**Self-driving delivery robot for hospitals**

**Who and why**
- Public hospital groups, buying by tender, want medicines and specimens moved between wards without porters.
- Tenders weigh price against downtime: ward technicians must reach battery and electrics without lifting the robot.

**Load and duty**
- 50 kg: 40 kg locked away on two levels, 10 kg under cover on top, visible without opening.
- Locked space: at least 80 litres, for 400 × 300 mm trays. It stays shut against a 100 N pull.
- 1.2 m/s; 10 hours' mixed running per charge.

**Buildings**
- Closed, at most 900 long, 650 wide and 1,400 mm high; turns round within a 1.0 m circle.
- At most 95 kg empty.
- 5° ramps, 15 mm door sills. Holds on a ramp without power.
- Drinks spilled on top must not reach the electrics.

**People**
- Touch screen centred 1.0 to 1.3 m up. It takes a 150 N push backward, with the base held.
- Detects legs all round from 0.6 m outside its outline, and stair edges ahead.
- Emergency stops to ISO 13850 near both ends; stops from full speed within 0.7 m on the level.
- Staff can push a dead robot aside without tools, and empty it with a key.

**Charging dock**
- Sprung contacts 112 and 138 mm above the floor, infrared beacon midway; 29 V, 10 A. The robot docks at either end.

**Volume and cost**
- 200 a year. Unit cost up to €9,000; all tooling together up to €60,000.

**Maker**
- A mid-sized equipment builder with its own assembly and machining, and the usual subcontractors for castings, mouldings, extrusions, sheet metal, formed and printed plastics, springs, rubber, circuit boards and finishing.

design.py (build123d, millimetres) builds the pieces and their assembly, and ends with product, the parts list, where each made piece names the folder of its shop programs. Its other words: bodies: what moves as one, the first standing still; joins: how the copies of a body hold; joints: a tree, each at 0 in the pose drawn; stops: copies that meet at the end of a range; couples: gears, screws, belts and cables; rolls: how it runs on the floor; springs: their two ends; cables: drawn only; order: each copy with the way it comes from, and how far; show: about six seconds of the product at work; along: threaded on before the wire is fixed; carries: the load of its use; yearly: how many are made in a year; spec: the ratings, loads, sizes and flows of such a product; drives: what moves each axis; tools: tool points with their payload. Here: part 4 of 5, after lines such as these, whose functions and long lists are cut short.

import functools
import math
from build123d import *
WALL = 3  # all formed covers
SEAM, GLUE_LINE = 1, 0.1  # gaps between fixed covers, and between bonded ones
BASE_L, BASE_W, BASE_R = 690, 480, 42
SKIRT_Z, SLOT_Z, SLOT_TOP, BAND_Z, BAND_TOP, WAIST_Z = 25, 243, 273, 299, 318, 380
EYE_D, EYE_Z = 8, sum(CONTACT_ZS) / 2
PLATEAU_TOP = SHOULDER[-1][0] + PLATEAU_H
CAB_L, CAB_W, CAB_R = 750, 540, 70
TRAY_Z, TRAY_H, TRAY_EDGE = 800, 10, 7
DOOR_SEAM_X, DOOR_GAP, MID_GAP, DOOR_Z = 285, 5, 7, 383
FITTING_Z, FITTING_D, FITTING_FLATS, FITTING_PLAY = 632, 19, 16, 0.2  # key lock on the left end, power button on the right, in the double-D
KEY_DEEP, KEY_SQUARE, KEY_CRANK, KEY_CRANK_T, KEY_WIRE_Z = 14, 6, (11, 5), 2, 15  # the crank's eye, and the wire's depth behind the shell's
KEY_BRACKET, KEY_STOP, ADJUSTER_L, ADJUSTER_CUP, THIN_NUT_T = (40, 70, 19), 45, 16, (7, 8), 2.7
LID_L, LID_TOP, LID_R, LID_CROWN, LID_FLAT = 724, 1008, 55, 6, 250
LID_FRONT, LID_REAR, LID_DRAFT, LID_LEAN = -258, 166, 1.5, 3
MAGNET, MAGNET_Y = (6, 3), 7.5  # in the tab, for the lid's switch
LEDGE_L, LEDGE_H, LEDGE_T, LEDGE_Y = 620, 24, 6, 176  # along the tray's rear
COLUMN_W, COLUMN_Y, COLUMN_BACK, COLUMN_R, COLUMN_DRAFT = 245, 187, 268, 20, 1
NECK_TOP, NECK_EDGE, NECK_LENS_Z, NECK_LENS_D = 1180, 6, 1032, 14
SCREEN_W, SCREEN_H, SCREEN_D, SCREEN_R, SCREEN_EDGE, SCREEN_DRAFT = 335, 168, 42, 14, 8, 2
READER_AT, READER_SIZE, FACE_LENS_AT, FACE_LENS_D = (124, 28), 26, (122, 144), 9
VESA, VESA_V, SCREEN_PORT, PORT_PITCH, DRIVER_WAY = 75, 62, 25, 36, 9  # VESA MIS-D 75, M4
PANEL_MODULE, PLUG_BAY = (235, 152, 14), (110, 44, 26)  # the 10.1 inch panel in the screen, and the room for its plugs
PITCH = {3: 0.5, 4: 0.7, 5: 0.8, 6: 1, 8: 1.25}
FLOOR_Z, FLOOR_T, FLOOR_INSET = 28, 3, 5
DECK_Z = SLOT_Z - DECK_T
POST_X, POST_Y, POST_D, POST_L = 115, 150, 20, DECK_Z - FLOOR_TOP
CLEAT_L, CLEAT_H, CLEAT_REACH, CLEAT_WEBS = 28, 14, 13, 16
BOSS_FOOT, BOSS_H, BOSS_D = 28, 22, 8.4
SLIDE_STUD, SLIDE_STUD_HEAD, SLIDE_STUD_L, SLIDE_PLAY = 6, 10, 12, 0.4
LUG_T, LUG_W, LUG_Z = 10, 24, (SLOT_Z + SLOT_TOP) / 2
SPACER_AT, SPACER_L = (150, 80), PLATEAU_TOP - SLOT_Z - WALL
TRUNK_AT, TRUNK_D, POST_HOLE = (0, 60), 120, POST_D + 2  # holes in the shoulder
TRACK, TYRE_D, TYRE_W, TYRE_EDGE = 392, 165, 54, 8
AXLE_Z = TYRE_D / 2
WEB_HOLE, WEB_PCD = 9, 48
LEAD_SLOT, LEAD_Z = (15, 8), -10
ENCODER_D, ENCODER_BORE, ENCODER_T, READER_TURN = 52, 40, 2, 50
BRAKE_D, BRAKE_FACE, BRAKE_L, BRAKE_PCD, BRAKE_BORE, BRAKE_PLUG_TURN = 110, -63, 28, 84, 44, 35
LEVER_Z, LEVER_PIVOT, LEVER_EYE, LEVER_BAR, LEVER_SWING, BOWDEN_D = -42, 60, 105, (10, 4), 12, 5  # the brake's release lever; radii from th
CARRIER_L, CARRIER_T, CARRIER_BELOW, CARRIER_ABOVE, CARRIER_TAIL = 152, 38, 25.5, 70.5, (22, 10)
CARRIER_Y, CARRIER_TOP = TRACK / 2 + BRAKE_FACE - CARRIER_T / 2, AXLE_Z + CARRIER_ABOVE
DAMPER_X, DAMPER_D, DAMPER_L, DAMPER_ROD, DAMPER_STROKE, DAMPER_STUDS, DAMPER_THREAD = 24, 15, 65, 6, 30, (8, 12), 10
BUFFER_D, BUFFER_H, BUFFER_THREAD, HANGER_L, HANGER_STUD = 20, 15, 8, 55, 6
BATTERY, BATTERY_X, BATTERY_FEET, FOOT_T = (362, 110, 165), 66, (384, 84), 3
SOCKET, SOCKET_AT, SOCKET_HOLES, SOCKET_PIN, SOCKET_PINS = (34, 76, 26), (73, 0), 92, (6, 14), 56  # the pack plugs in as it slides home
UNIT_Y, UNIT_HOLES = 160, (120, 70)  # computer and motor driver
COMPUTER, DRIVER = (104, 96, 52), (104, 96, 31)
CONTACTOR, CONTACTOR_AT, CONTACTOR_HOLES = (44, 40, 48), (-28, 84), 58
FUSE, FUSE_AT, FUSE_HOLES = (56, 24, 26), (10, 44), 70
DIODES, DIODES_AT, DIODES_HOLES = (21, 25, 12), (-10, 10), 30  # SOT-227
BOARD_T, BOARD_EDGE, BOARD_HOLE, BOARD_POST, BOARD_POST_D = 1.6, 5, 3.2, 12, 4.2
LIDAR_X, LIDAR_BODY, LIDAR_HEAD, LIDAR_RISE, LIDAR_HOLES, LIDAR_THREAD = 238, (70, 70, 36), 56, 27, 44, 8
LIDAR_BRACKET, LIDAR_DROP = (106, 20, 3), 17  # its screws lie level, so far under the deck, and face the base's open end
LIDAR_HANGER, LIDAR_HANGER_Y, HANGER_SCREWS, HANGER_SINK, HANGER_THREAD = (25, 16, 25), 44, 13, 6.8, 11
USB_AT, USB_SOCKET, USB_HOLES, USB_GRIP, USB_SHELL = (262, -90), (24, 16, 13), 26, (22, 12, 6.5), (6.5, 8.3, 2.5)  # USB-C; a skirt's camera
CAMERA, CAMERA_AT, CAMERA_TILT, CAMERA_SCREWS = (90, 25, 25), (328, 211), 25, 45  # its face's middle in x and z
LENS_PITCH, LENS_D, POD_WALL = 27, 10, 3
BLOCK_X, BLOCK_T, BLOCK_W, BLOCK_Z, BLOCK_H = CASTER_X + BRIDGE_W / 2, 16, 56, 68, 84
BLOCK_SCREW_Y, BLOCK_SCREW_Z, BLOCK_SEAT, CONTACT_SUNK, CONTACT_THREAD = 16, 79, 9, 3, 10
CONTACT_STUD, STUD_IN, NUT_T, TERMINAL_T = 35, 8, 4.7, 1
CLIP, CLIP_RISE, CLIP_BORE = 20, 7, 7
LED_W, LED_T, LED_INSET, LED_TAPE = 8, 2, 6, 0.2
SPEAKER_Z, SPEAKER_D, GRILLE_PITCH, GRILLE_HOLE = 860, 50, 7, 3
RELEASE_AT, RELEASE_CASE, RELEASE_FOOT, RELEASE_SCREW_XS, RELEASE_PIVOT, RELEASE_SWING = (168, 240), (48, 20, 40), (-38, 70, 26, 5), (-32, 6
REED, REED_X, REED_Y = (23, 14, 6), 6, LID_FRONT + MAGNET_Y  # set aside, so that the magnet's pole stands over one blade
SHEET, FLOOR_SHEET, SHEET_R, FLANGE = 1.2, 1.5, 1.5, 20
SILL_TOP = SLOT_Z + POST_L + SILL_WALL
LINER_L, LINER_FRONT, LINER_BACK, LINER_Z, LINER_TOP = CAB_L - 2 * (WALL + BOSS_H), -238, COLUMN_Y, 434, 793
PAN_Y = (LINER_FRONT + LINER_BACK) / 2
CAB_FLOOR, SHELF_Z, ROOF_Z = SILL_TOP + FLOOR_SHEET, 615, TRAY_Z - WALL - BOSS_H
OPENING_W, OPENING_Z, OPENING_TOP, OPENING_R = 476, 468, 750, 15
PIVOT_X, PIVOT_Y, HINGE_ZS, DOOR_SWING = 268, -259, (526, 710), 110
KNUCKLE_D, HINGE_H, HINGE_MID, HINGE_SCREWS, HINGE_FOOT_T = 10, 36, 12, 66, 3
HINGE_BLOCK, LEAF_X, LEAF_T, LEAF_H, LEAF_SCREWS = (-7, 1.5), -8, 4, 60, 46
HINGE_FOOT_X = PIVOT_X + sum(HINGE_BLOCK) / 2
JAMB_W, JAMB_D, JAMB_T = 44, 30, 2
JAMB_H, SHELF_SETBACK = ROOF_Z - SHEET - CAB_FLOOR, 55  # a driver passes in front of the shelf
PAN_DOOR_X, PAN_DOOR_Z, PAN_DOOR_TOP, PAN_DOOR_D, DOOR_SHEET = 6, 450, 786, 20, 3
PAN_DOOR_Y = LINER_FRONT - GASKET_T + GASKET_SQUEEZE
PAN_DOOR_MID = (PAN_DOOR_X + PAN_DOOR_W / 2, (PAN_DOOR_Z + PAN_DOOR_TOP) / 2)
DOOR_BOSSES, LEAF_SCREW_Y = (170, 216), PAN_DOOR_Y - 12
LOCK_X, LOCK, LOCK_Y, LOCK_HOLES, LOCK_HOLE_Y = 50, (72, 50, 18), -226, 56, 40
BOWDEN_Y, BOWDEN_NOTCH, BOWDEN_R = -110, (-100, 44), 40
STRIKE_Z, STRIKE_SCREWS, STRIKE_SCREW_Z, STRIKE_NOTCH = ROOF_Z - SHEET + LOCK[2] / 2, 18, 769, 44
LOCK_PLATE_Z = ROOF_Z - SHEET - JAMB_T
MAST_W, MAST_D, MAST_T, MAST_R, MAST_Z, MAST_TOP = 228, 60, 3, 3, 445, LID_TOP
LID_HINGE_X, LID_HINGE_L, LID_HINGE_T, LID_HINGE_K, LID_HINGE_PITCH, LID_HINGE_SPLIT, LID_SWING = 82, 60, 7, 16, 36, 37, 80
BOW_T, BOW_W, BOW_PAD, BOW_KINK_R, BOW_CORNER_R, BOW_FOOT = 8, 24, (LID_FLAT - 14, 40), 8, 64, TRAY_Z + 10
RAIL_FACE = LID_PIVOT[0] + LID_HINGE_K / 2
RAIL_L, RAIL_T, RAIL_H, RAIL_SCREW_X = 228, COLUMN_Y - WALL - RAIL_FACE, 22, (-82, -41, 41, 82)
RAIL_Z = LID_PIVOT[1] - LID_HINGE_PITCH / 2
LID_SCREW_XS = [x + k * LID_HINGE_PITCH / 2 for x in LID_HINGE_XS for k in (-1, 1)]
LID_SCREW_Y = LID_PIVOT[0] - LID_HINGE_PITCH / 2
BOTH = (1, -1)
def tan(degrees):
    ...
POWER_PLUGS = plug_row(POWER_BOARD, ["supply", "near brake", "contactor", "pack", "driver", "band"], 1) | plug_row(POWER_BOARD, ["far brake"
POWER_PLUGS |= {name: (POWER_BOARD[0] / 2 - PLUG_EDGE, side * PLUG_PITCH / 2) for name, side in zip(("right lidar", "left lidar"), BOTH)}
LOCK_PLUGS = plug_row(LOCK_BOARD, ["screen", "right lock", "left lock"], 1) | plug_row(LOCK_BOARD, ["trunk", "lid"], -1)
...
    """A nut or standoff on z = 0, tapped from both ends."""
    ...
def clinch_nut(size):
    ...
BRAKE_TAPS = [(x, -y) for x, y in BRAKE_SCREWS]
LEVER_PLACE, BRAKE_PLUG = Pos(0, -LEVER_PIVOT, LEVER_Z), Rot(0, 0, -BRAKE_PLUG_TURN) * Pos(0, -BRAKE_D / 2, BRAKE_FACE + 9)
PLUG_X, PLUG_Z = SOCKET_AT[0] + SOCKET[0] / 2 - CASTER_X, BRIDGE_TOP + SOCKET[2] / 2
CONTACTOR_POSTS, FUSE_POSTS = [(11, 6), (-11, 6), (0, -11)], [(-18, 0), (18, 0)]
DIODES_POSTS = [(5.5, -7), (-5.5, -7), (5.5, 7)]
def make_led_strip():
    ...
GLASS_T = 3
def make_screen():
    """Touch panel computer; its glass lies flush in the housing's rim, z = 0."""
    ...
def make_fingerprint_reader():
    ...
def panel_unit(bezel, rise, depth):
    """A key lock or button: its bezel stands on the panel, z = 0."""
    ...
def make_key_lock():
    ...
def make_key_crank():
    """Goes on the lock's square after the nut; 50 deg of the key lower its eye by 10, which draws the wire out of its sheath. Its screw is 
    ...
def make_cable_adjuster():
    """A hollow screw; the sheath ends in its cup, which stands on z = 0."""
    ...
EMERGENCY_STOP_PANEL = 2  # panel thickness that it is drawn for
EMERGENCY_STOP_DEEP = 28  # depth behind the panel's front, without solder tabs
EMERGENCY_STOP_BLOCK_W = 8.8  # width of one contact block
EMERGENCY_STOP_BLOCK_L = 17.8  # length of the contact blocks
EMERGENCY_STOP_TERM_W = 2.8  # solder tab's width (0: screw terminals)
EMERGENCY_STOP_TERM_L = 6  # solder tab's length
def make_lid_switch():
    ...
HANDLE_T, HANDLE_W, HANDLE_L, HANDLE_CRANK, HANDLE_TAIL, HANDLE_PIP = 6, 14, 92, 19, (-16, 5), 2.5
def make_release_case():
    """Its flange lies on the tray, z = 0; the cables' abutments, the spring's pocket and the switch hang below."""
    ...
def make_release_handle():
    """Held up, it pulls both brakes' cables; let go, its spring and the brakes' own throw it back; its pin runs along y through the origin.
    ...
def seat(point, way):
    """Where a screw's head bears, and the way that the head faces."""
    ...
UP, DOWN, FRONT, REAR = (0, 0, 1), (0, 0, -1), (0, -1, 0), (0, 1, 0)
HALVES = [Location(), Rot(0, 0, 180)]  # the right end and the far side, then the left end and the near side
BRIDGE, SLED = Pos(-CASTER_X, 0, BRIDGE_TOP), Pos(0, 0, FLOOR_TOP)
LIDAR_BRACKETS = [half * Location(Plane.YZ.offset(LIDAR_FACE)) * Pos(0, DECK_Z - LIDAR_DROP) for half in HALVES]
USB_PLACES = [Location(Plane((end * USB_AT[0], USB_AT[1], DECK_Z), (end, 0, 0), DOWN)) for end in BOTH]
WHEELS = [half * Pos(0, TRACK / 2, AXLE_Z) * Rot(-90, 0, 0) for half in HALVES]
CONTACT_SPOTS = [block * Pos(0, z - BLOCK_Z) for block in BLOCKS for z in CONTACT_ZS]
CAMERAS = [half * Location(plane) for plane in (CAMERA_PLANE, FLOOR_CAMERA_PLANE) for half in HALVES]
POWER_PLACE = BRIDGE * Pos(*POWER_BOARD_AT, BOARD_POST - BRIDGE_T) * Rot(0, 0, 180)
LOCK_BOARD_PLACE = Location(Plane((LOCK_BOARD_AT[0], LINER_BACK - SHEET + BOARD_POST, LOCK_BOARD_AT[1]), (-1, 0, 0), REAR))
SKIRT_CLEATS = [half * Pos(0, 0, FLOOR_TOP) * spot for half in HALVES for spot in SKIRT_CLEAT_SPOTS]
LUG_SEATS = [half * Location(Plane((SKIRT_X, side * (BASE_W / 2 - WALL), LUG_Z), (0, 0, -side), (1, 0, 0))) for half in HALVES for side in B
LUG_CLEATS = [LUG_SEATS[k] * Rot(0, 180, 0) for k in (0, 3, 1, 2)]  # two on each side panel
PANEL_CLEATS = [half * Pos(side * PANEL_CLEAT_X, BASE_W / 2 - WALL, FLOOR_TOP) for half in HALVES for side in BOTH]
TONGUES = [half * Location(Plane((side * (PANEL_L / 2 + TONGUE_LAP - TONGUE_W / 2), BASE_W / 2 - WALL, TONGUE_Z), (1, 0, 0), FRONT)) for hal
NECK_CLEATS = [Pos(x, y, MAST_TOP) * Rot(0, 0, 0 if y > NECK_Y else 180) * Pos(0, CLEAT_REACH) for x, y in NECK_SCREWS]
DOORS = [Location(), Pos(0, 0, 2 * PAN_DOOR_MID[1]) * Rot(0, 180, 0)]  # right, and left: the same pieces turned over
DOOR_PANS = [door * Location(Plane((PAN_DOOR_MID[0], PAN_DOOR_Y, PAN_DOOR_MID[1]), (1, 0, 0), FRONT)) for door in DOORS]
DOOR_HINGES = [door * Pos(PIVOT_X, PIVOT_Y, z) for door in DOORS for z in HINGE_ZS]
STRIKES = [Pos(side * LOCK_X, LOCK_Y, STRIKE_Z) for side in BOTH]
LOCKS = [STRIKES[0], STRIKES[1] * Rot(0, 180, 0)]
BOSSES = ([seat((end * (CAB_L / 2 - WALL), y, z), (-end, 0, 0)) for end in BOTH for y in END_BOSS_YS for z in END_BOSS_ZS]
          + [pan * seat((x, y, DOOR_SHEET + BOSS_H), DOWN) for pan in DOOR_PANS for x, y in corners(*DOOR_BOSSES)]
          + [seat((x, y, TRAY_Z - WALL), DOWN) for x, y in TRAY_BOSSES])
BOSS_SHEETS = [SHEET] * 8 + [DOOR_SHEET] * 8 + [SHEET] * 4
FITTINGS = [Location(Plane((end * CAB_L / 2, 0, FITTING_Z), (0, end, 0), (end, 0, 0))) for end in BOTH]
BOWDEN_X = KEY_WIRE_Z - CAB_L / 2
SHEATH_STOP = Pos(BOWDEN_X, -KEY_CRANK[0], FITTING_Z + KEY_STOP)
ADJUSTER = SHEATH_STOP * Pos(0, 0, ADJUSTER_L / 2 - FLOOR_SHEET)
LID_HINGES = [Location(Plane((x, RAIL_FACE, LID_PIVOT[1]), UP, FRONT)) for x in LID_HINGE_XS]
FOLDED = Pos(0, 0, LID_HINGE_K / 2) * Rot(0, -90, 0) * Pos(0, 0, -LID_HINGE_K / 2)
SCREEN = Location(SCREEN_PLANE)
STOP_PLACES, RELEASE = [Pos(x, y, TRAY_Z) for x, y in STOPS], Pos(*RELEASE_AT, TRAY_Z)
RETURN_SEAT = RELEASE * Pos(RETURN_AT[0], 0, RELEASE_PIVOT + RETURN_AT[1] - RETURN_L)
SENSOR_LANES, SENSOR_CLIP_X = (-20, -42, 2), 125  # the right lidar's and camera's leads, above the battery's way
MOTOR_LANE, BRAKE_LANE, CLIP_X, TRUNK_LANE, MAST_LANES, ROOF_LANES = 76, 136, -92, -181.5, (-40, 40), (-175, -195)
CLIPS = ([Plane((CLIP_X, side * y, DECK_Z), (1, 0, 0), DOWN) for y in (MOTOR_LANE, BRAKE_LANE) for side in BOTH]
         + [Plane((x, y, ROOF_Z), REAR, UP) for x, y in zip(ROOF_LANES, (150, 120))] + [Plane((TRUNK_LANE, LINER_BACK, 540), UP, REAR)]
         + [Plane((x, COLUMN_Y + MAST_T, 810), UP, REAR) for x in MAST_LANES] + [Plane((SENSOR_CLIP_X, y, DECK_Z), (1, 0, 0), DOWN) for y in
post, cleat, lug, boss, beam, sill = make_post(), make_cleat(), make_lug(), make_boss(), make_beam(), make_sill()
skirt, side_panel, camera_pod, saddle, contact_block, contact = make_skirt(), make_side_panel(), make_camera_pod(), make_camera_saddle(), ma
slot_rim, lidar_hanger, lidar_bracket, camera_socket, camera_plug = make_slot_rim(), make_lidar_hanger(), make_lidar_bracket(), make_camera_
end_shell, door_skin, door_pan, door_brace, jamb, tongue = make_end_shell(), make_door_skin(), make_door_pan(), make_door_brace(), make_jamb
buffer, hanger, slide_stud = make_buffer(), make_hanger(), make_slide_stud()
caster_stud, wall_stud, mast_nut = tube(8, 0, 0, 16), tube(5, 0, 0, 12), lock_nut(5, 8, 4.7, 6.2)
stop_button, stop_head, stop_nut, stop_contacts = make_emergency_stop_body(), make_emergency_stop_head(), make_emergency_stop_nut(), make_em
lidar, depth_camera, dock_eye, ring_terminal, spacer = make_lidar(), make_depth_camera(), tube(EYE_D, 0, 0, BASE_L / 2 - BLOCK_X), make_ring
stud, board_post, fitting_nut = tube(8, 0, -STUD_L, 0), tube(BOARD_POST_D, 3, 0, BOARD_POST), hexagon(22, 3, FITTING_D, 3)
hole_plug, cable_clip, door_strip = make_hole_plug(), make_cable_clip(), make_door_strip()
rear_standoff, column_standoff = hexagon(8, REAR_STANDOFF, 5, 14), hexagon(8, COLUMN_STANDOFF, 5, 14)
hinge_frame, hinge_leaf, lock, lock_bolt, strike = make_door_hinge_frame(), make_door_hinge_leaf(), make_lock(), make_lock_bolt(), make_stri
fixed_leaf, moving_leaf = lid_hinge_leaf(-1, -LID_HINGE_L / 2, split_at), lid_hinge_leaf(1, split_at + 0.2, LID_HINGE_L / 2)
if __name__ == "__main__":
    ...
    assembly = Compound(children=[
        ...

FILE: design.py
        *[Pos(x, y, SLOT_Z) * sunk_screw(3, 10) for x, y in HANGER_FIXES],  # Hanger screw
        *[place * lidar_bracket for place in LIDAR_BRACKETS],  # Lidar bracket
        *[place * Pos(k * LIDAR_HOLES / 2, 0, LIDAR_BRACKET[2]) * button_screw(3, 8) for place in LIDAR_BRACKETS for k in BOTH],  # Lidar screw
        *[place * Pos(k * LIDAR_HANGER_Y, 0, LIDAR_BRACKET[2]) * button_screw(4, 12) for place in LIDAR_BRACKETS for k in BOTH],  # Bracket screw
        *[place * camera_socket for place in USB_PLACES],  # Camera socket
        *[place * camera_plug for place in USB_PLACES],  # Camera plug
        *[seat((x, y, DECK_Z - 2), DOWN) * button_screw(3, 6) for x, y in USB_FIXES],  # Socket screw
        *[half * skirt for half in HALVES],  # Skirt
        *[half * camera_pod for half in HALVES],  # Camera pod
        *[place * saddle for place in CAMERAS[2:]],  # Camera saddle
        *[place * depth_camera for place in CAMERAS],  # Depth camera
        *[place * seat((k * CAMERA_SCREWS / 2, 0, -CAMERA[2] - POD_WALL), DOWN) * button_screw(3, 6) for place in CAMERAS for k in BOTH],  # Camera screw
        *[half * Location(Plane((0, BASE_W / 2 - WALL, SKIRT_Z), (-1, 0, 0), REAR)) * side_panel for half in HALVES],  # Side panel
        *[place * tongue for place in TONGUES],  # Tongue
        *[place * cleat for place in SKIRT_CLEATS + PANEL_CLEATS + NECK_CLEATS + LUG_CLEATS],  # Cleat
        *[place * seat((0, -CLEAT_REACH, -FLOOR_T), DOWN) * tapping_screw(16) for place in PANEL_CLEATS],  # Cleat screw
        *[place * seat((0, -CLEAT_REACH, 0), DOWN) * slide_stud for place in SKIRT_CLEATS],  # Slide stud
        *[place * lug for place in LUG_SEATS],  # Lug
        *[place * Pos(0, -CLEAT_REACH, LUG_T) * tapping_screw(22) for place in LUG_SEATS],  # Skirt screw
        Location() * make_slot_liner(),  # Slot liner-1
        *[half * slot_rim for half in HALVES],  # Slot rim
        *[Pos(x, y, SLOT_Z) * spacer for x, y in SPACERS],  # Spacer
        Location() * make_light_band(),  # Light band-1
        Pos(0, 0, BAND_TOP - WALL - LED_TAPE) * make_led_strip(),  # LED strip-1
        Location() * make_shoulder(),  # Shoulder-1
        Pos(*TRUNK_AT, PLATEAU_TOP) * make_trunk_collar(),  # Trunk collar-1
        *[Pos(x, y, PLATEAU_TOP) * button_screw(4, 10) for x, y in SPACERS],  # Shoulder screw
        *[Pos(0, side * POST_Y, SILL_TOP) * sill for side in BOTH],  # Sill
        Location() * make_liner(),  # Liner-1
        *[Pos(side * HINGE_FOOT_X, LINER_FRONT + SHEET, CAB_FLOOR) * jamb for side in BOTH],  # Jamb
        *[seat((x, LINER_FRONT + SHEET + JAMB_T, z), REAR) * clinch_nut(4) for x, z in HINGE_FEET],  # Jamb nut
        Location() * make_back_wall(),  # Back wall-1
        *[seat((x, LINER_BACK - SHEET, z), REAR) * wall_stud for x, z in MAST_BOLTS + REAR_FIXES],  # Wall stud
        Pos(0, PAN_Y, CAB_FLOOR) * Rot(180, 0, 0) * make_cabinet_floor(),  # Cabinet floor-1
        Pos(0, PAN_Y + SHELF_SETBACK / 2, SHELF_Z) * Rot(180, 0, 0) * make_shelf(),  # Shelf-1
        Pos(0, PAN_Y, ROOF_Z) * Rot(180, 0, 0) * make_cabinet_roof(),  # Cabinet roof-1
        *[Pos(x, y, ROOF_Z) * clinch_nut(4) for x, y in LOCK_PLATE_FIXES],  # Roof nut
        Pos(0, 0, LOCK_PLATE_Z) * make_lock_plate(),  # Lock plate-1
        *[seat((x, y, LOCK_PLATE_Z), DOWN) * button_screw(4, 8) for x, y in LOCK_PLATE_FIXES],  # Roof screw
        *[seat((x, y, z), way) * hole_plug for z, way in ((SHELF_Z, UP), (ROOF_Z - SHEET, DOWN)) for x, y in POSTS],  # Hole plug
        *[Location(plane) * cable_clip for plane in CLIPS],  # Cable clip
        Location(Plane((0, LINER_FRONT, (OPENING_Z + OPENING_TOP) / 2), (1, 0, 0), FRONT)) * make_gasket(),  # Gasket-1
        *[half * end_shell for half in HALVES],  # End shell
        FITTINGS[0] * panel_unit(24, 6, 15),  # Power button-1
        FITTINGS[1] * make_key_lock(),  # Key lock-1
        FITTINGS[1] * make_key_crank(),  # Key crank-1
        FITTINGS[1] * Pos(0, 0, -WALL) * Rot(0, 180, 0) * make_key_bracket(),  # Key bracket-1
        *[place * Pos(0, 0, -WALL - under - 3) * fitting_nut for place, under in zip(FITTINGS, (0, FLOOR_SHEET))],  # Fitting nut
        ADJUSTER * make_cable_adjuster(),  # Cable adjuster-1
        *[SHEATH_STOP * Pos(0, 0, z) * hexagon(8, THIN_NUT_T, 5, THIN_NUT_T) for z in (0, -FLOOR_SHEET - THIN_NUT_T)],  # Adjuster nut
        Rot(0, 0, 180) * make_rear_shell(),  # Rear shell-1
        *[seat((x, LINER_BACK, z), REAR) * rear_standoff for x, z in REAR_FIXES],  # Rear standoff
        *[seat((x, CAB_W / 2, z), REAR) * button_screw(5, 10) for x, z in REAR_FIXES],  # Rear screw
        *[Pos(side * (DOOR_SEAM_X - DOOR_GAP / 2 + MID_GAP / 2) / 2, 0) * door_skin for side in BOTH],  # Door skin
        *[place * door_pan for place in DOOR_PANS],  # Door pan
        *[place * Pos(0, 0, PAN_DOOR_D) * Rot(180, 0, 0) * door_brace for place in DOOR_PANS],  # Door brace
        *[door * Pos(0, PAN_DOOR_Y, PAN_DOOR_MID[1]) * door_strip for door in DOORS],  # Door strip
        *[place * hinge_frame for place in DOOR_HINGES],  # Door hinge frame
        *[place * hinge_leaf for place in DOOR_HINGES],  # Door hinge leaf
        *[place * seat((LEAF_X - LEAF_T - DOOR_SHEET, LEAF_SCREW_Y - PIVOT_Y, k * LEAF_SCREWS / 2), (-1, 0, 0)) * clinch_nut(4) for place in DOOR_HINGES for k in BOTH],  # Leaf nut
        *[place * seat((LEAF_X, LEAF_SCREW_Y - PIVOT_Y, k * LEAF_SCREWS / 2), (1, 0, 0)) * button_screw(4, 10) for place in DOOR_HINGES for k in BOTH],  # Leaf screw
        *[seat((x, LINER_FRONT - HINGE_FOOT_T, z), FRONT) * button_screw(4, 10) for x, z in HINGE_FEET],  # Hinge screw
        *[place * lock for place in LOCKS],  # Door lock
        *[place * lock_bolt for place in LOCKS],  # Lock bolt
        *[seat((x, y, LOCK_PLATE_Z), DOWN) * button_screw(4, 10) for x, y in LOCK_SCREWS],  # Lock screw
        *[place * strike for place in STRIKES],  # Strike
        *[seat((side * LOCK_X + k * STRIKE_SCREWS / 2, PAN_DOOR_Y - DOOR_SHEET, STRIKE_SCREW_Z), FRONT) * button_screw(3, 6) for side in BOTH for k in BOTH],  # Strike screw
        Pos(0, 0, TRAY_Z - TRAY_H) * make_tray(),  # Tray-1
        Pos(0, 0, TRAY_Z) * make_mast_curb(),  # Mast curb-1
        Location(Plane((0, LEDGE_Y, TRAY_Z), (1, 0, 0), FRONT)) * make_ledge(),  # Ledge-1
        *[place * boss for place in BOSSES],  # Boss
        *[place * Pos(0, 0, BOSS_H + sheet) * tapping_screw(13) for place, sheet in zip(BOSSES, BOSS_SHEETS)],  # Boss screw
        Location() * make_mast(),  # Mast-1
        *[seat((x, COLUMN_Y + MAST_T, z), REAR) * mast_nut for x, z in MAST_BOLTS],  # Mast nut
        Location() * make_rear_wall(),  # Rear wall-1
        *[seat((x, COLUMN_Y + MAST_T, z), REAR) * column_standoff for x, z in COLUMN_FIXES],  # Column standoff
        *[seat((x, COLUMN_Y - WALL, z), FRONT) * button_screw(5, 16) for x, z in COLUMN_FIXES],  # Wall screw
        Location(Plane((0, COLUMN_Y, (LID_TOP + TRAY_Z) / 2), (-1, 0, 0), REAR)) * make_column_cover(),  # Column cover-1
        *[seat((x, COLUMN_BACK, z), REAR) * button_screw(5, 10) for x, z in COLUMN_FIXES],  # Column screw
        *[place * stop_button for place in STOP_PLACES],  # Stop button
        *[place * stop_head for place in STOP_PLACES],  # Stop head
        *[place * Pos(0, 0, EMERGENCY_STOP_PANEL - WALL) * stop_nut for place in STOP_PLACES],  # Stop nut
        *[place * stop_contacts for place in STOP_PLACES],  # Stop contacts
        RELEASE * make_release_case(),  # Release case-1
        RELEASE * Pos(0, 0, RELEASE_PIVOT) * make_release_handle(),  # Release handle-1
        RETURN_SEAT * make_release_spring(),  # Release spring-1
        *[seat((x, y, TRAY_Z - WALL), DOWN) * button_screw(4, 8) for x, y in RELEASE_SCREWS],  # Release screw
        Pos(REED_X, REED_Y, TRAY_Z - WALL) * make_lid_switch(),  # Lid switch-1
        seat((0, COLUMN_BACK - WALL, SPEAKER_Z), FRONT) * turned([(SPEAKER_D - 8, 0), (SPEAKER_D, 0), (SPEAKER_D, 3), (28, 9), (28, 16), (0, 16), (0, 6), (16, 6)]),  # Speaker-1
        Location() * make_lid(),  # Lid-1
        Pos(0, LID_FRONT, TRAY_Z) * make_lid_tab(),  # Lid tab-1
        Pos(0, REED_Y, TRAY_Z + SEAM / 2) * tube(MAGNET[0], 0, 0, MAGNET[1]),  # Lid magnet-1
        Pos(0, LID_REAR) * make_lid_bow(),  # Lid bow-1
        Location(Plane((0, COLUMN_Y - WALL, RAIL_Z), (1, 0, 0), FRONT)) * make_hinge_rail(),  # Hinge rail-1
        *[seat((x, COLUMN_Y + MAST_T, RAIL_Z), REAR) * cap_screw(5, 20) for x in RAIL_SCREW_X],  # Rail screw
        *[place * fixed_leaf for place in LID_HINGES],  # Lid hinge fixed leaf
        *[place * FOLDED * moving_leaf for place in LID_HINGES],  # Lid hinge moving leaf
        *[seat((x, RAIL_FACE - LID_HINGE_T, RAIL_Z), FRONT) * sunk_screw(6, 20) for x in LID_SCREW_XS],  # Lid hinge screw
        *[seat((x, LID_SCREW_Y, BOW_TOP - BOW_T - LID_HINGE_T), DOWN) * sunk_screw(6, 14) for x in LID_SCREW_XS],  # Bow screw
        Location() * make_neck(),  # Neck-1
        *[seat((x, y, MAST_TOP - MAST_T), DOWN) * tapping_screw(16) for x, y in NECK_SCREWS],  # Neck screw
        seat((0, COLUMN_Y, NECK_LENS_Z), FRONT) * turned([(0, -30), (NECK_LENS_D, -30), (NECK_LENS_D, 0), (NECK_LENS_D + 2, 0), (NECK_LENS_D + 2, 1), (0, 1)]),  # Neck camera-1
        SCREEN * Pos(0, SCREEN_H / 2) * Rot(0, 180, 0) * make_screen_housing(),  # Screen housing-1
        SCREEN * make_screen(),  # Screen-1

        SCREEN * Pos(*READER_AT) * make_fingerprint_reader(),  # Fingerprint reader-1
        SCREEN * Pos(*FACE_LENS_AT) * tube(FACE_LENS_D, 0, -GLASS_T, 0),  # Face camera-1
        *[SCREEN * seat((x, v, -SCREEN_D - WALL), DOWN) * button_screw(4, 12) for x, v in VESA_HOLES],  # Screen screw
    ])


# ================================================================ wiring
def at(place, *point):
    return tuple((place * Pos(*point)).position)


def run(d, colour, *way, then=(), first=(), on="frame", radius=None):
    """A cable along straight stretches with round corners; first and then: its points on moving bodies."""
    way = [Vector(p) for p in way]
    legs = [b - a for a, b in zip(way, way[1:])]
    needs = [0, *[(radius or 3.5 * d) * tan(before.get_angle(after) / 2) for before, after in zip(legs, legs[1:])], 0]
    room = [min(1, 0.98 * leg.length / max(a + b, 1)) for leg, a, b in zip(legs, needs, needs[1:])]
    through = [(way[0], legs[0])]
    for k, corner in enumerate(way[1:-1]):
        reach = needs[k + 1] * min(room[k:k + 2])
        through += [(corner - legs[k].normalized() * reach, legs[k]), (corner + legs[k + 1].normalized() * reach, legs[k + 1])]
    through.append((way[-1], legs[-1]))
    return {"d": d, "finish": f"{colour} plastic", "through": [*first, *[[on, [round(v, 1) for v in p], [round(v, 3) for v in w.normalized()]] for p, w in through], *then]}


def rise(point, z):
    """A terminal and the point above it."""
    return [point, (point[0], point[1], z)]


def fall(point, z):
    return rise(point, z)[::-1]


def power_plug(name, z=180):
    return rise(at(POWER_PLACE, *POWER_PLUGS[name], BOARD_T), z)


def lock_plug(name, y=235):
    x, y0, z = at(LOCK_BOARD_PLACE, *LOCK_PLUGS[name], BOARD_T)
    return [(x, y, z), (x, y0, z)]


def post_of(unit_at, size, spot):
    return at(BRIDGE, unit_at[0] + spot[0], unit_at[1] + spot[1], size[2])


def driver_plug(x, y, z):
    return rise(at(BRIDGE, x, UNIT_Y + y, DRIVER[2]), z)


def computer_plug(x, y, z):
    return rise(at(BRIDGE, x, y - UNIT_Y, COMPUTER[2]), z)


def socket_plug(x, y, z):
    return rise(post_of(SOCKET_AT, SOCKET, (x, y)), z)


def along_pack(side, z):
    """From the sled's upright along the battery's side into the drawer plug."""
    y, x = side * (BATTERY[1] / 2 + 4), BATTERY_X - BATTERY[0] / 2 - 14
    return [(BATTERY_X + BATTERY[0] / 2 + 16, y, z), (x, y, z), (x, side * SOCKET[1] / 2, z)]


def trunk(x, y=TRUNK_AT[1]):
    """Up through deck and shoulder to the room under the cabinet."""
    return [(x, y, OVER_PACK), (x, y, UNDER_CABINET)]


def up_mast(x):
    """Through a clip on the mast's web."""
    return [(x, COLUMN_Y + MAST_T + CLIP_RISE, z) for z in (780, 845)]


def to_screen(port, x, v):
    x, v = SCREEN_PORTS[port][0] + x, VESA_V + v
    bend = at(SCREEN, x, v, -SCREEN_D - 26)
    return [(bend[0], bend[1], 1060), bend, at(SCREEN, x, v, WALL - SCREEN_D + PLUG_BAY[2])]


def motor_leads(k, name, side, *way):
    """The cable hangs in a loop beside the battery and enters the axle's bore; inside, its cores part to the coils and the encoder."""
    wheel, z, bend = WHEELS[k], DECK_Z - CLIP_RISE, LEAD_Z - 14
    inside = lambda d, colour, *points: run(d, colour, *[at(wheel, *p) for p in points], on=name)
    reader = Rot(0, 0, READER_TURN - 22) * Pos(0, -WEB_PCD / 2)
    return [run(7, "black", *way, (CLIP_X - 40, side * MOTOR_LANE, z), (CLIP_X + 12, side * MOTOR_LANE, z), then=[
                [name, [0, side * 67, 120], [0, 0, -1]], [name, [0, side * (CARRIER_Y - CARRIER_T / 2), AXLE_Z], [0, side, 0]], [name, [0, side * (TRACK / 2 + bend), AXLE_Z], [0, side, 0]]]),
            *[inside(2.2, colour, (x, -1, bend), (x, -1, LEAD_Z - 2), (x, -20, LEAD_Z - 2), (3 * x, -31, LEAD_Z - 2)) for colour, x in (("yellow", -2.3), ("green", 0), ("blue", 2.3))],
            inside(2, "grey", (0, 2, bend), (0, 2, LEAD_Z + 2), (0, -WEB_PCD / 2, LEAD_Z + 2), (0, -WEB_PCD / 2, 12), (*tuple(reader.position)[:2], 12))]


def brake_lead(k, name, side, plug, *way):
    top, above = (at(WHEELS[k] * BRAKE_PLUG, 0, -y, 0) for y in (6, 7))
    z = DECK_Z - CLIP_RISE
    return run(3.5, "grey", *plug, *way, (CLIP_X - 45, side * BRAKE_LANE, z), (CLIP_X + 40 + 70 * k, side * BRAKE_LANE, z),
               then=[[name, [round(v, 1) for v in top], [round(a - b, 3) for a, b in zip(top, above)]]])


def release_cable(name, side, *way):
    """From the handle's crank down behind the cabinet, through the trunk's hole and, in a free bow, to a brake's abutment and lever."""
    x, y, z = RELEASE_AT[0] + HANDLE_CRANK, RELEASE_AT[1] + side * HANDLE_W / 4, AXLE_Z + LEVER_EYE
    return run(BOWDEN_D, "black", (x, y, TRAY_Z - RELEASE_CASE[2]), (x, y, DRIP_Z + 20), *way, (0, side * 78, DECK_Z), radius=BOWDEN_R,
               first=[["release", [x, y, TRAY_Z + RELEASE_PIVOT - HANDLE_T / 2], DOWN]],
               then=[[f"{name} carrier", [0, side * (TRACK / 2 + BRAKE_FACE), z], [0, side, 0]], [f"{name} brake lever", [0, side * (TRACK / 2 + LEVER_Z - LEVER_BAR[1] / 2), z], [0, side, 0]]])


def camera_loop(k, end):
    """A base camera's own lead, 370 long: it is plugged and unplugged with the skirt standing clear of the base."""
    x, y, z = at(USB_PLACES[k], USB_SOCKET[0] / 2 + USB_GRIP[0], 0, CLIP_RISE)
    return run(4, "black", (x, y, z), (end * 316, y, z), (end * 316, -190, z), (end * 322, -190, 165), (end * 326, -40, 165), *[at(CAMERAS[k], 0, -CAMERA[1] / 2 - out, -CAMERA[2] / 2) for out in (22, 0)])


def to_socket(k):
    return [at(USB_PLACES[k], -USB_SOCKET[0] / 2 - out, 0, CLIP_RISE) for out in (32, 0)]


def over_pack(y, z):
    """Along the battery's top and up into a clip under the deck."""
    return [(-120, y, z), (40, y, z), *[(SENSOR_CLIP_X + k * 25, y, DECK_Z - CLIP_RISE) for k in (-1, 1)]]


def floor_camera_lead(k, x):
    return [at(CAMERAS[k], 0, -CAMERA[1] / 2 - out, -CAMERA[2] / 2 - 6) for out in (0, 9)] + [(x, 0, DRIP_Z)]


OVER_PACK, UNDER_CABINET, REAR_LANE = 218, 414, 225
DRIP_Y, DRIP_Z = 205, 386  # every cable from above dips outside the shoulder's raised middle before it climbs over the collar
TERMINAL_X = BLOCK_X - NUT_T - 3
TERMINALS = [[at(place, reach, 0, TERMINAL_X - BLOCK_X) for reach in (20, 35)] for place in CONTACT_SPOTS]
CONTACTOR_IN, CONTACTOR_OUT, CONTACTOR_COIL = (post_of(CONTACTOR_AT, CONTACTOR, p) for p in CONTACTOR_POSTS)
FUSE_OUT, FUSE_IN = (post_of(FUSE_AT, FUSE, p) for p in FUSE_POSTS)
ANODE_RIGHT, ANODE_LEFT, CATHODE = (post_of(DIODES_AT, DIODES, p) for p in DIODES_POSTS)
LOCK_BACK, LIDAR_Z, LED_Y = LOCK_Y + LOCK[1], DECK_Z - LIDAR_BODY[2] / 2, LED_INSET + LED_W / 2 - BASE_W / 2
STOP_TABS = [(x + EMERGENCY_STOP_BLOCK_W / 2, y + side * (EMERGENCY_STOP_BLOCK_L / 2 - 0.8 * EMERGENCY_STOP_TERM_W), TRAY_Z - EMERGENCY_STOP_DEEP - EMERGENCY_STOP_TERM_L) for x, y in STOPS for side in (-1, 1)]
RELEASE_TABS = [(RELEASE_AT[0] + k * RELEASE_CASE[0] / 2, RELEASE_AT[1], TRAY_Z - 30) for k in BOTH]
ROOF_LANE_Z, BUTTON_X = ROOF_Z + CLIP_RISE, CAB_L / 2 - 12

# Rails
#   25.6 V drives, 30 A peak a motor: battery, 40 A fuse, contactor, motor driver (2 x 15 A), on 6 mm2. Each hub motor by one 7 mm cable: 3 x 1.5 mm2 for the phases (12 A rated), a screened bundle for Halls and encoder.
#   25.6 V auxiliary, 6 A, fused in the pack and again on the power board: computer 1.4 A, brakes 2 x 0.8 A (0.2 A once open), contactor coil, and by the trunk the lock board and the screen 0.6 A.
#   12 V, 3 A, on the power board: light band 1.2 A, lidars 2 x 0.25 A, each by its own 2 x 0.25 mm2 lead. 12 V, 3 A, on the lock board: locks 1.5 A, one at a time. 5 V on both boards: controllers, CAN, dock eyes.
#   The lidars' data go to the computer. The four depth cameras take supply and data from it; speaker and neck camera from the screen.
#   Charging, 29 V 10 A: contacts at either end, a diode for each end, the pack's fused charge pins. The diodes keep the bare contacts dead. Nothing else lies in the way, and the dock's voltage wakes the BMS: a flat robot charges.
# Power button: it goes to the BMS, which switches on at a press. At a long press the BMS tells the computers over CAN, and switches off when they have shut down. Charge and temperature come the same way.
# Stop buttons: both lie in series with the release handle's switch. One line of NC contacts feeds the contactor's coil and both brakes, the other holds the driver's enable. Opening them cuts the drives and the brakes close.
# Brake release: it works only while the handle is held up with about 35 N, and the drives are then cut. Let go, both brakes close, with or without power.
# The robot doesn't start while a door's or the lid's switch is open.
cables = [
    run(5, "red", *socket_plug(-8, 30, 182), *fall(FUSE_IN, 182)),
    run(5, "red", *rise(FUSE_OUT, 184), (-238, 66, 198), *fall(CONTACTOR_IN, 198)),
    run(5, "red", *rise(CONTACTOR_OUT, 196), *driver_plug(-44, -25, 196)[::-1]),
    run(5, "black", *socket_plug(8, 30, 204), (-200, 110, 204), *driver_plug(-30, -38, 204)[::-1]),
    run(6, "black", *socket_plug(8, -32, 178), *power_plug("supply", 178)[::-1]),
    run(4, "violet", *socket_plug(-8, -32, 188), *power_plug("pack", 188)[::-1]),
    *motor_leads(0, "far carrier", 1, *driver_plug(-20, 0, 214), (-175, MOTOR_LANE + 30, 214)),
    *motor_leads(1, "near carrier", -1, *driver_plug(-20, 30, 226), (-180, 70, 226), (-180, -MOTOR_LANE, 226)),
    brake_lead(0, "far carrier", 1, power_plug("far brake", 210), (-190, 100, 210)),
    brake_lead(1, "near carrier", -1, power_plug("near brake", 205)),
    run(3.5, "grey", *power_plug("contactor", 196), (-188, -50, 196), (-188, 55, 196), *fall(CONTACTOR_COIL, 196)),
    run(4, "violet", *power_plug("driver", 201), (-196, -60, 201), (-196, 90, 201), *driver_plug(-42, 10, 186)[::-1]),
    run(5, "violet", *power_plug("computer", 162), (-254, -66, 164), (-250, -94, 202), *computer_plug(-20, 38, 202)[::-1]),
    run(3.5, "red", *TERMINALS[1], (TERMINAL_X - 30, 59, 135), *along_pack(1, 135)),
    run(3.5, "black", *TERMINALS[0], (TERMINAL_X - 30, 50, 125), *along_pack(1, 146)),
    run(3, "grey", (BLOCK_X, 0, EYE_Z), (280, 0, EYE_Z), *along_pack(-1, PLUG_Z)),
    run(3.5, "red", *socket_plug(-8, 0, 168), *fall(ANODE_RIGHT, 168)),
    run(3.5, "red", *rise(CATHODE, 168), *socket_plug(-8, 14, 168)[::-1]),
    run(3.5, "red", *TERMINALS[3], (-TERMINAL_X, -35, 165), *fall(ANODE_LEFT, 165)),
    run(3.5, "black", *TERMINALS[2], (-TERMINAL_X + 6, -35, 160), (-270, -12, 160), (-195, -8, 160), *socket_plug(8, -8, 176)[::-1]),
    run(3, "grey", *power_plug("left eye", 158), (-300, 0, 158), (-300, 0, EYE_Z), (-BLOCK_X, 0, EYE_Z)),
    run(3, "grey", *power_plug("right eye", 168), *socket_plug(-8, -18, 168)[::-1]),
    run(5, "blue", *computer_plug(-30, 20, LIDAR_Z), (-LIDAR_X, -70, LIDAR_Z), (-LIDAR_X, -LIDAR_BODY[1] / 2, LIDAR_Z)),
    run(5, "blue", *computer_plug(-20, 5, 212), (-190, -60, 212), *over_pack(SENSOR_LANES[0], 212), (160, 20, LIDAR_Z), (LIDAR_X - LIDAR_BODY[0] / 2, 20, LIDAR_Z)),
    run(3.5, "grey", *power_plug("left lidar", 188), *rise((10 - LIDAR_X, -60, 188), LIDAR_Z), (10 - LIDAR_X, -LIDAR_BODY[1] / 2, LIDAR_Z)),
    run(3.5, "grey", *power_plug("right lidar", 178), (-210, -18, 182), (-170, -18, 182), *over_pack(SENSOR_LANES[2], 210), (165, SENSOR_LANES[2], DECK_Z - CLIP_RISE), (185, 10, LIDAR_Z), (LIDAR_X - LIDAR_BODY[0] / 2, 10, LIDAR_Z)),
    run(4, "black", *computer_plug(-44, 38, DECK_Z - CLIP_RISE), (to_socket(1)[0][0], 38 - UNIT_Y, DECK_Z - CLIP_RISE), *to_socket(1)),
    run(4, "black", *computer_plug(-20, -10, 207), (-185, -70, 207), *over_pack(SENSOR_LANES[1], 207), *to_socket(0)),
    camera_loop(0, 1), camera_loop(1, -1),
    run(4, "black", *computer_plug(-32, -10, OVER_PACK), (-186, -52, OVER_PACK), *trunk(34, 30), *floor_camera_lead(2, 260)[::-1]),
    run(4, "black", *computer_plug(-44, -10, OVER_PACK), (-194, -46, OVER_PACK), *trunk(-34, 30), *floor_camera_lead(3, -260)[::-1]),
    *[run(1.8, colour, *[(x + k, y + k, z) for x, y, z in (*power_plug("band", 212), (-150, -56, 230), (-40, -56, 230))], (k - 40, k - 56, 295), (k - 40, LED_Y, 295), (k - 40, LED_Y, BAND_TOP - WALL - LED_TAPE - LED_T))
      for colour, k in (("red", 1.3), ("black", -1.3))],
    run(6, "black", *power_plug("trunk", 163), (-184, 0, 165), (-135, 40, OVER_PACK), *trunk(-34, 80), (-60, DRIP_Y, DRIP_Z), (TRUNK_LANE, REAR_LANE, 415), *[(TRUNK_LANE, LINER_BACK + CLIP_RISE, z) for z in (480, 585)], (TRUNK_LANE, 235, 620), *lock_plug("trunk")),
    run(5, "blue", *computer_plug(-32, -30, 224), (-170, -60, 224), *trunk(-20, 50), (0, DRIP_Y + 10, DRIP_Z), (40, 230, 470), (40, 230, 730), *up_mast(40), (40, 230, 895), (40, 230, 1000), *to_screen(0, 3, -3)),
    run(4.5, "yellow", *power_plug("stop", 160), (-184, -14, 166), (-135, 20, OVER_PACK), *trunk(-16, 84), (50, DRIP_Y, DRIP_Z), (128, REAR_LANE, 420), (128, RELEASE_AT[1], RELEASE_TABS[1][2]), RELEASE_TABS[1]),
    run(4.5, "yellow", RELEASE_TABS[0], (210, RELEASE_AT[1], RELEASE_TABS[0][2]), (230, STOP_TABS[0][1], 748), *fall(STOP_TABS[0], 748)),
    run(4.5, "yellow", *rise(STOP_TABS[1], 716), (230, 257, 710), (-230, 257, 710), *fall(STOP_TABS[3], 716)),
    run(4, "black", *lock_plug("screen", 252)[::-1], (-173, 252, 760), (-40, 254, 760), (-40, 225, 752), *up_mast(-40), (-40, 230, 895), (-40, 230, 1000), *to_screen(1, -3, -3)),
    run(3, "black", (0, COLUMN_Y + 30, NECK_LENS_Z), (0, 245, NECK_LENS_Z), *to_screen(0, -5, 4)),
    *[run(1.5, colour, (k, COLUMN_BACK - WALL - 16, SPEAKER_Z), (k, 228, SPEAKER_Z), (25 + k, 228, 900), (25 + k, 228, 1000), *to_screen(1, 5 + k, 4)) for colour, k in (("red", 1), ("black", -1))],
    run(4, "grey", (LOCK_X, LOCK_BACK, ROOF_LANE_Z), (LOCK_X, 0, ROOF_LANE_Z), (ROOF_LANES[0], 30, ROOF_LANE_Z), (ROOF_LANES[0], 235, ROOF_LANE_Z), *lock_plug("right lock")),
    run(4, "grey", (-LOCK_X, LOCK_BACK, ROOF_LANE_Z), (-LOCK_X, -30, ROOF_LANE_Z), (ROOF_LANES[1], 0, ROOF_LANE_Z), (ROOF_LANES[1], 235, ROOF_LANE_Z), *lock_plug("left lock")),
    *[run(1.5, colour, *[(x + k, y, z) for x, y, z in ((REED_X, REED_Y + REED[1] / 2, LINER_TOP + 2), (REED_X, -100, LINER_TOP + 2), (-135, 60, ROOF_LANE_Z + 6), (-135, 228, ROOF_LANE_Z + 6), (-135, 228, 640), *lock_plug("lid", 228))])
      for colour, k in (("white", 1.25), ("black", -1.25))],
    run(3, "grey", (BUTTON_X, 0, FITTING_Z - FITTING_FLATS / 2), (BUTTON_X, 0, 470), (BUTTON_X - 4, 80, 430), (300, 80, DRIP_Z), *trunk(44, 60)[::-1], (-120, 8, 208), *socket_plug(8, 8, 208)[::-1]),
    # Bowden cables from the key lock draw both bolts when the battery is flat
    run(1.2, "grey", at(FITTINGS[1], *KEY_CRANK, -KEY_WIRE_Z), at(ADJUSTER, 0, 0, 2)) | {"finish": "stainless steel"},
    run(4, "black", at(ADJUSTER, 0, 0, 2), (BOWDEN_X, -KEY_CRANK[0], STRIKE_Z), (BOWDEN_X, BOWDEN_Y, STRIKE_Z), (-70, BOWDEN_Y, STRIKE_Z), (-70, LOCK_BACK, STRIKE_Z), radius=BOWDEN_R),
    run(2.5, "black", (LOCK[0] / 2 - LOCK_X, LOCK_BACK - 10, STRIKE_Z), (LOCK_X - LOCK[0] / 2, LOCK_BACK - 10, STRIKE_Z)),
    # and from the release handle free both brakes
    release_cable("far", 1, (36, DRIP_Y - 5, DRIP_Z + 2), (10, 62, UNDER_CABINET + 6), (8, 74, 290)),
    release_cable("near", -1, (70, DRIP_Y - 12, DRIP_Z + 2), (0, 46, UNDER_CABINET + 4), (0, 40, 335), (0, -78, 264)),
]


# ================================================================ product
def copies(name, first, last=None):
    """copies("Post", 4) are Post-1 to Post-4; copies("Post", 5, 8) the next four."""
    return [f"{name}-{k}" for k in (range(first, last + 1) if last else range(1, first + 1))]


def share(name, each, k):
    """The copies that belong to the k-th of several like units."""
    return copies(name, each * (k - 1) + 1, each * k)


def thread(d, start, end, male=False, pitch=None):
    return {"male": male, "d": d, "pitch": pitch or PITCH[d], "from": list(start), "to": list(end)}


def taps(d, places, start, end):
    return [thread(d, (x, y, start), (x, y, end)) for x, y in places]


def made(name, material, finish, **more):
    return {name: {"folder": name.lower().replace(" ", "_"), "material": material, "finish": finish, **more}}


def bought(name, what, material, finish, grams, **more):
    return {name: {"bought": what, "material": material, "finish": finish, "grams": grams, **more}}


def put(names, way=None, travel=60, **more):
    step = {"put": [names] if isinstance(names, str) else list(names), **more}
    return step | {"from": [round(v, 4) for v in way], "travel": travel} if way else step


def group(name, *steps):
    return {"group": name, "steps": list(steps)}


WHITE, BLACK, SMOKED = "#eeeef2 paint", "#1c1c1e paint", "#55556a clear"
CASTER = "swivel castor, top plate 77 x 67, 100 x 25 polyurethane, 80 kg"
MOTOR = "frameless outer-rotor hub motor kit 120 x 36, 24 V 200 W, 7 N m, 18 N m peak, Hall sensors"
ENCODER = "magnetic encoder ring and reader 52, 4096 steps"
BRAKE = "hollow spring-applied holding brake 8 N m, 24 V 20 W, 110 x 28, with release lever and cable abutment"  # holds 4.8 N m loaded on 5 deg; a stronger one would pitch the empty robot
RELEASE_LEVER = "hold-to-release hand lever for two Bowden cables, 10 mm pull, spring return, no latch, with two NC contacts"
DAMPER = "hydraulic damper 15 mm, stroke 30, M5 studs, 3 N s/mm as it extends"  # an emergency stop nods the empty robot by 1 deg
USB_LEAD = "USB 3 type C in-line plug and screw-on socket, moulded on their leads"
KEY_LOCK = "short key lock 19 mm, flats 16, 13 proud and 17 deep with its crank for a release cable"
DOOR_HINGE = "concealed stainless pin hinge 75 x 21, 110 deg with stop"
DOOR_LOCK = "solenoid cabinet lock 12 V 1.5 A, push to latch, with ejector 20 N x 15 mm, door switch and cable release"
LID_HINGE = "one-way torque hinge 60 x 60, 2.5 N m closing, free opening, for M6"  # three hold the lid's 5.2 N m; it lifts with 12 N
STOP_BUTTON = "emergency stop button 16 mm, 30 mm head, twist release, 2 NC"
PANEL_PC = "touch panel computer 10.1 inch 24 V 15 W with fingerprint reader and face camera"
# Screws in the wheels, clamps, guide rods, posts and battery sled come with a locking patch, which these names leave out
STANDARD = {
    "Caster stud": "STUD M8x16", "Caster nut": "ISO7040 M8", "Rod screw": "ISO7380 M8x20", "Damper nut": "ISO7040 M5", "Adjuster nut": "ISO4035 M5",
    "Hanger screw": "ISO10642 M3x10", "Bracket screw": "ISO7380 M4x12", "Socket screw": "ISO7380 M3x6", "Sled nut": "CLINCH M5",
    "Buffer screw": "ISO7380 M6x10", "Clamp screw": "ISO4762 M6x20", "Cover screw": "ISO10642 M4x12", "Brake screw": "ISO4762 M4x45",
    "Post screw": "ISO7380 M8x20", "Stud": "ROD M8x40", "Battery stud": "STUD M6x15", "Battery nut": "ISO7040 M6", "Battery screw": "ISO4762 M5x10", "Unit nut": "CLINCH M4", "Unit screw": "ISO4762 M4x8",
    "Board screw": "ISO7380 M3x6", "Block nut": "CLINCH M5", "Block screw": "ISO4762 M5x16", "Eye nut": "ISO4035 M8", "Lidar screw": "ISO7380 M3x8",
    "Camera screw": "ISO7380 M3x6", "Cleat screw": "TAPPING 4.2x16", "Skirt screw": "TAPPING 4.2x22", "Shoulder screw": "ISO7380 M4x10", "Roof screw": "ISO7380 M4x8",
    "Rear screw": "ISO7380 M5x10", "Leaf nut": "CLINCH M4", "Leaf screw": "ISO7380 M4x10", "Hinge screw": "ISO7380 M4x10",
    "Lock screw": "ISO7380 M4x10", "Strike screw": "ISO7380 M3x6", "Boss screw": "TAPPING 4.2x13", "Release screw": "ISO7380 M4x8", "Lid magnet": "MAGNET 6x3",
    "Mast nut": "ISO7040 M5", "Column screw": "ISO7380 M5x10", "Rail screw": "ISO4762 M5x20", "Lid hinge screw": "ISO10642 M6x20", "Bow screw": "ISO10642 M6x14",
    "Neck screw": "TAPPING 4.2x16", "Screen screw": "ISO7380 M4x12", "Bearing inner ring": "BEARING 6003", "Bearing outer ring": "BEARING 6003"}
# What is clinched into the stainless cabinet is hardened stainless, harder than the sheet and unplated
HARDENED = {"Wall stud": "STUD M5x12", "Board post": "STANDOFF M3x12", "Jamb nut": "CLINCH M4", "Roof nut": "CLINCH M4"}

pieces = {
    **made("Floor plate", "mild steel S235", BLACK), **made("Bridge", "mild steel S235", BLACK), **made("Beam", "mild steel S235", BLACK), **made("Battery sled", "aluminium 5052-H32", "aluminium"),
    **made("Deck", "aluminium 5052-H32", "#a4a4aa paint"), **made("Post", "aluminium 6061-T6", "aluminium"), **made("Caster bracket", "mild steel S235", BLACK), **made("Guide rod", "hardened shaft steel", "ground steel"),
    **made("Bush spacer", "aluminium 6061-T6", "aluminium"), **made("Spring seat", "acetal (POM)", "black plastic"), **made("Wheel spring", "spring steel", "blackened steel"),
    **made("Lidar hanger", "aluminium 6061-T6", "aluminium"), **made("Lidar bracket", "aluminium 5052-H32", "aluminium"), **made("Key bracket", "stainless steel 304", "stainless steel"),
    **made("Slot rim", "ABS", WHITE), **made("Trunk collar", "ABS", "white plastic"), **made("Mast curb", "ABS", "black plastic"),
    **made("Wheel carrier", "aluminium 6061-T6", "aluminium"), **made("Clamp cap", "structural steel S355", "zinc steel"),
    **made("Axle", "alloy steel 42CrMo4", "blackened steel"), **made("Hub", "aluminium 6061-T6", BLACK), **made("Hub cover", "aluminium 6061-T6", "aluminium"),
    **made("Contact block", "acetal (POM)", "black plastic"), **made("Charging contact", "copper", "copper", threads=taps(5, [(0, 0)], 0, CONTACT_THREAD)),
    **made("Power board", "FR4", "green"), **made("Lock board", "FR4", "green"),
    **made("Skirt", "ABS", WHITE), **made("Side panel", "ABS", WHITE), **made("Tongue", "ABS", "white plastic"), **made("Lug", "ABS", "white plastic"),
    **made("Camera saddle", "PA12", "dark grey plastic"), **made("Camera pod", "PA12", "#9a9aa0 paint"), **made("Slot liner", "ABS", "#2a2a2c plastic"),
    **made("Light band", "acrylic", "#14c8ff plastic"), **made("Shoulder", "ABS", WHITE), **made("Cleat", "ABS", "white plastic"), **made("Boss", "ABS", "white plastic"),
    **made("Sill", "mild steel S235", "zinc steel"), **made("Liner", "stainless steel 304", "stainless steel"), **made("Back wall", "stainless steel 304", "stainless steel"),
    **made("Cabinet floor", "stainless steel 304", "stainless steel"), **made("Shelf", "stainless steel 304", "stainless steel"), **made("Cabinet roof", "stainless steel 304", "stainless steel"),
    **made("Jamb", "stainless steel 304", "stainless steel"), **made("Lock plate", "stainless steel 304", "stainless steel"),
    **made("Gasket", "foam", "dark grey rubber"), **made("End shell", "ABS", WHITE), **made("Rear shell", "ABS", WHITE), **made("Door skin", "ABS", WHITE),
    **made("Door pan", "aluminium 5052-H32", "aluminium"), **made("Door brace", "aluminium 5052-H32", "aluminium"),
    **made("Tray", "ABS", WHITE), **made("Ledge", "ABS", WHITE), **made("Mast", "aluminium 5052-H32", BLACK), **made("Column cover", "ABS", WHITE),
    **made("Lid", "PC", SMOKED), **made("Rear wall", "PC", SMOKED), **made("Lid tab", "PA12", WHITE), **made("Lid bow", "aluminium 5052-H32", BLACK), **made("Hinge rail", "aluminium 6061-T6", BLACK),
    **made("Neck", "ABS", WHITE), **made("Screen housing", "ABS", "#55555c paint"),
    **{name: {"bought": what} for name, what in STANDARD.items()},
    **{name: {"bought": what, "material": "stainless steel 420", "finish": "stainless steel"} for name, what in HARDENED.items()},
    "Wall screw": {"bought": "ISO7380 M5x16", "finish": "blackened steel"},
    "Contact stud": {"bought": "ROD M5x35", "material": "brass", "finish": "brass"}, "Contact nut": {"bought": "ISO4032 M5", "material": "brass", "finish": "brass"},
    **bought("Caster plate", CASTER, "zinc steel", "zinc steel", 153), **bought("Caster fork", CASTER, "zinc steel", "zinc steel", 240), **bought("Caster wheel", CASTER, "rubber", "black rubber", 140),
    **bought("Ball bush", "linear ball bush 16 x 28 x 37, standard, 774 N", "bearing steel", "ground steel", 69),
    **bought("Bush circlip", "bore circlip DIN 472 28 x 1.2, groove 29.4 x 1.3", "spring steel", "blackened spring steel", 1.8, flexible=True),
    **bought("Damper body", DAMPER, "steel", BLACK, 50, threads=[thread(5, (0, 0, 0), (0, 0, -DAMPER_STUDS[0]), True)]),
    **bought("Damper rod", DAMPER, "steel", "chrome", 16, threads=[thread(5, (0, 0, 0), (0, 0, -DAMPER_STUDS[1]), True)]),
    **bought("Buffer", "rubber bump stop 20 x 15 on a steel foot, tapped M6", "rubber", "black rubber", 10, threads=taps(6, [(0, 0)], 0, BUFFER_THREAD)),
    **bought("Buffer hanger", "male-female hexagon standoff M6 x 55 + 6, 10 across flats", "aluminium", "aluminium", 13,
             threads=[thread(6, (0, 0, 0), (0, 0, -HANGER_STUD), True), thread(6, (0, 0, HANGER_L), (0, 0, HANGER_L - 12))]),
    **bought("Slide stud", "shoulder screw for plastics 4.2 x 12, shoulder 6 x 3.4, head 10", "zinc steel", "zinc steel", 3, threads=[thread(4.2, (0, 0, 0), (0, 0, -SLIDE_STUD_L), True, -1.4)]),
    **bought("Stator", MOTOR, "electrical steel and copper", "copper", 1550), **bought("Magnet ring", MOTOR, "steel and magnets", "steel", 640),
    **bought("Key", "parallel key DIN6885 A 4 x 4 x 16", "steel C45", "steel", 2),
    **bought("Encoder reader", ENCODER, "FR4", "green plastic", 5), **bought("Encoder ring", ENCODER, "bonded ferrite", "dark grey plastic", 7),
    **bought("Tyre", "solid rubber tyre 165 x 54 for a 136 rim", "rubber", "black rubber", 405), **bought("Shaft seal", "rotary shaft seal 17 x 30 x 7, type A, nbr", "rubber", "black rubber", 7.4),
    **bought("Brake", BRAKE, "mild steel S235", "zinc steel", 1050, threads=taps(4, BRAKE_TAPS, BRAKE_FACE, BRAKE_FACE + 10)), **bought("Brake disc", BRAKE, "friction lining", "dark grey plastic", 55),
    **bought("Brake lever", BRAKE, "mild steel S235", "zinc steel", 17),
    **bought("Release case", RELEASE_LEVER, "zinc die-cast", WHITE, 170, threads=taps(4, [(x, 0) for x in RELEASE_SCREW_XS], 0, RELEASE_FOOT[3])), **bought("Release handle", RELEASE_LEVER, "zinc die-cast", "dark grey paint", 60),
    **bought("Release spring", RELEASE_LEVER, "stainless spring steel 301", "stainless steel", 1.2),  # 17 N as fitted, 28 N with the handle up
    **bought("Battery", "LiFePO4 battery pack 25.6 V 50 Ah with BMS protection, thermistor, CAN, wake by button or charger, fused auxiliary and charge pins in a drawer plug", "aluminium case", "blue paint", 11600),
    **bought("Battery socket", "floating drawer socket for the pack, 2 x 75 A, 6 x 15 A, 12 signal pins", "PBT", "black plastic", 85),
    **bought("Motor driver", "two-channel hub servo driver 24 V, 2 x 15 A, 30 A peak, CAN", "aluminium", BLACK, 420),
    **bought("Computer", "fanless navigation computer 24 V 25 W with IMU, Wi-Fi and 4G", "aluminium", "dark grey paint", 700),
    **bought("Contactor", "DC contactor 50 A, coil 24 V 3 W", "PBT", "black plastic", 150), **bought("Fuse holder", "MIDI fuse holder with 40 A fuse", "PBT", "black plastic", 50),
    **bought("Lid switch", "flat reed switch 23 x 14 x 6, NO, 24 V 0.1 A", "ABS", "white plastic", 3), **bought("Ring terminal", "ring terminal M5, 2.5 mm2", "copper", "tin", 1.5),
    **bought("Charge diodes", "dual Schottky diode 45 V 2 x 40 A, common cathode, insulated SOT-227", "PBT", "black plastic", 30),
    **bought("Cable clip", "self-adhesive cable clip 20 x 20, for cables to 7", "pa66", "black plastic", 1.5), **bought("Hole plug", "hole plug 16 mm, flat head 20, panel 0.8 to 3.2", "pa66", "white plastic", 0.95),
    **bought("Door strip", "self-adhesive brush pile strip 12 x 6, polypropylene", "felt", "dark grey plastic", 5),
    **bought("Dock eye", "infrared docking sensor, barrel M8 x 27, 5 V", "PC", "black plastic", 4, threads=[thread(EYE_D, (0, 0, 0), (0, 0, BASE_L / 2 - BLOCK_X), True)]),
    **bought("Lidar", "2D lidar sensor 360 deg, 25 m, 12 V 3 W", "PC", "#141416 plastic", 230, threads=[
        thread(3, (LIDAR_BODY[0] / 2, k * LIDAR_HOLES / 2, -LIDAR_DROP), (LIDAR_BODY[0] / 2 - LIDAR_THREAD, k * LIDAR_HOLES / 2, -LIDAR_DROP)) for k in BOTH]),
    **bought("Camera socket", USB_LEAD, "PVC", "black plastic", 8), **bought("Camera plug", USB_LEAD, "PVC", "black plastic", 3),
    **bought("Depth camera", "depth camera 90 x 25 x 25, USB 5 V 2 W", "aluminium", "#101012 plastic", 72, threads=taps(3, [(k * CAMERA_SCREWS / 2, 0) for k in BOTH], -CAMERA[2], 5 - CAMERA[2])),
    **bought("Spacer", "male-female hexagon standoff M4 x 140 + 8, 8 across flats", "aluminium", "aluminium", 21, threads=[thread(4, (0, 0, 0), (0, 0, -8), True), thread(4, (0, 0, SPACER_L), (0, 0, SPACER_L - 10))]),
    **bought("LED strip", "flexible zigzag LED strip 12 V 14 W, blue, 2.2 m", "polyimide", "#14c8ff plastic", 45),
    **bought("Power button", "short panel push button 19 mm, flats 16, 15 deep, one pole with side leads, 24 V 2 A", "stainless steel", "stainless steel", 16, threads=[thread(FITTING_D, (0, 0, 0), (0, 0, -12), True, 1)]),
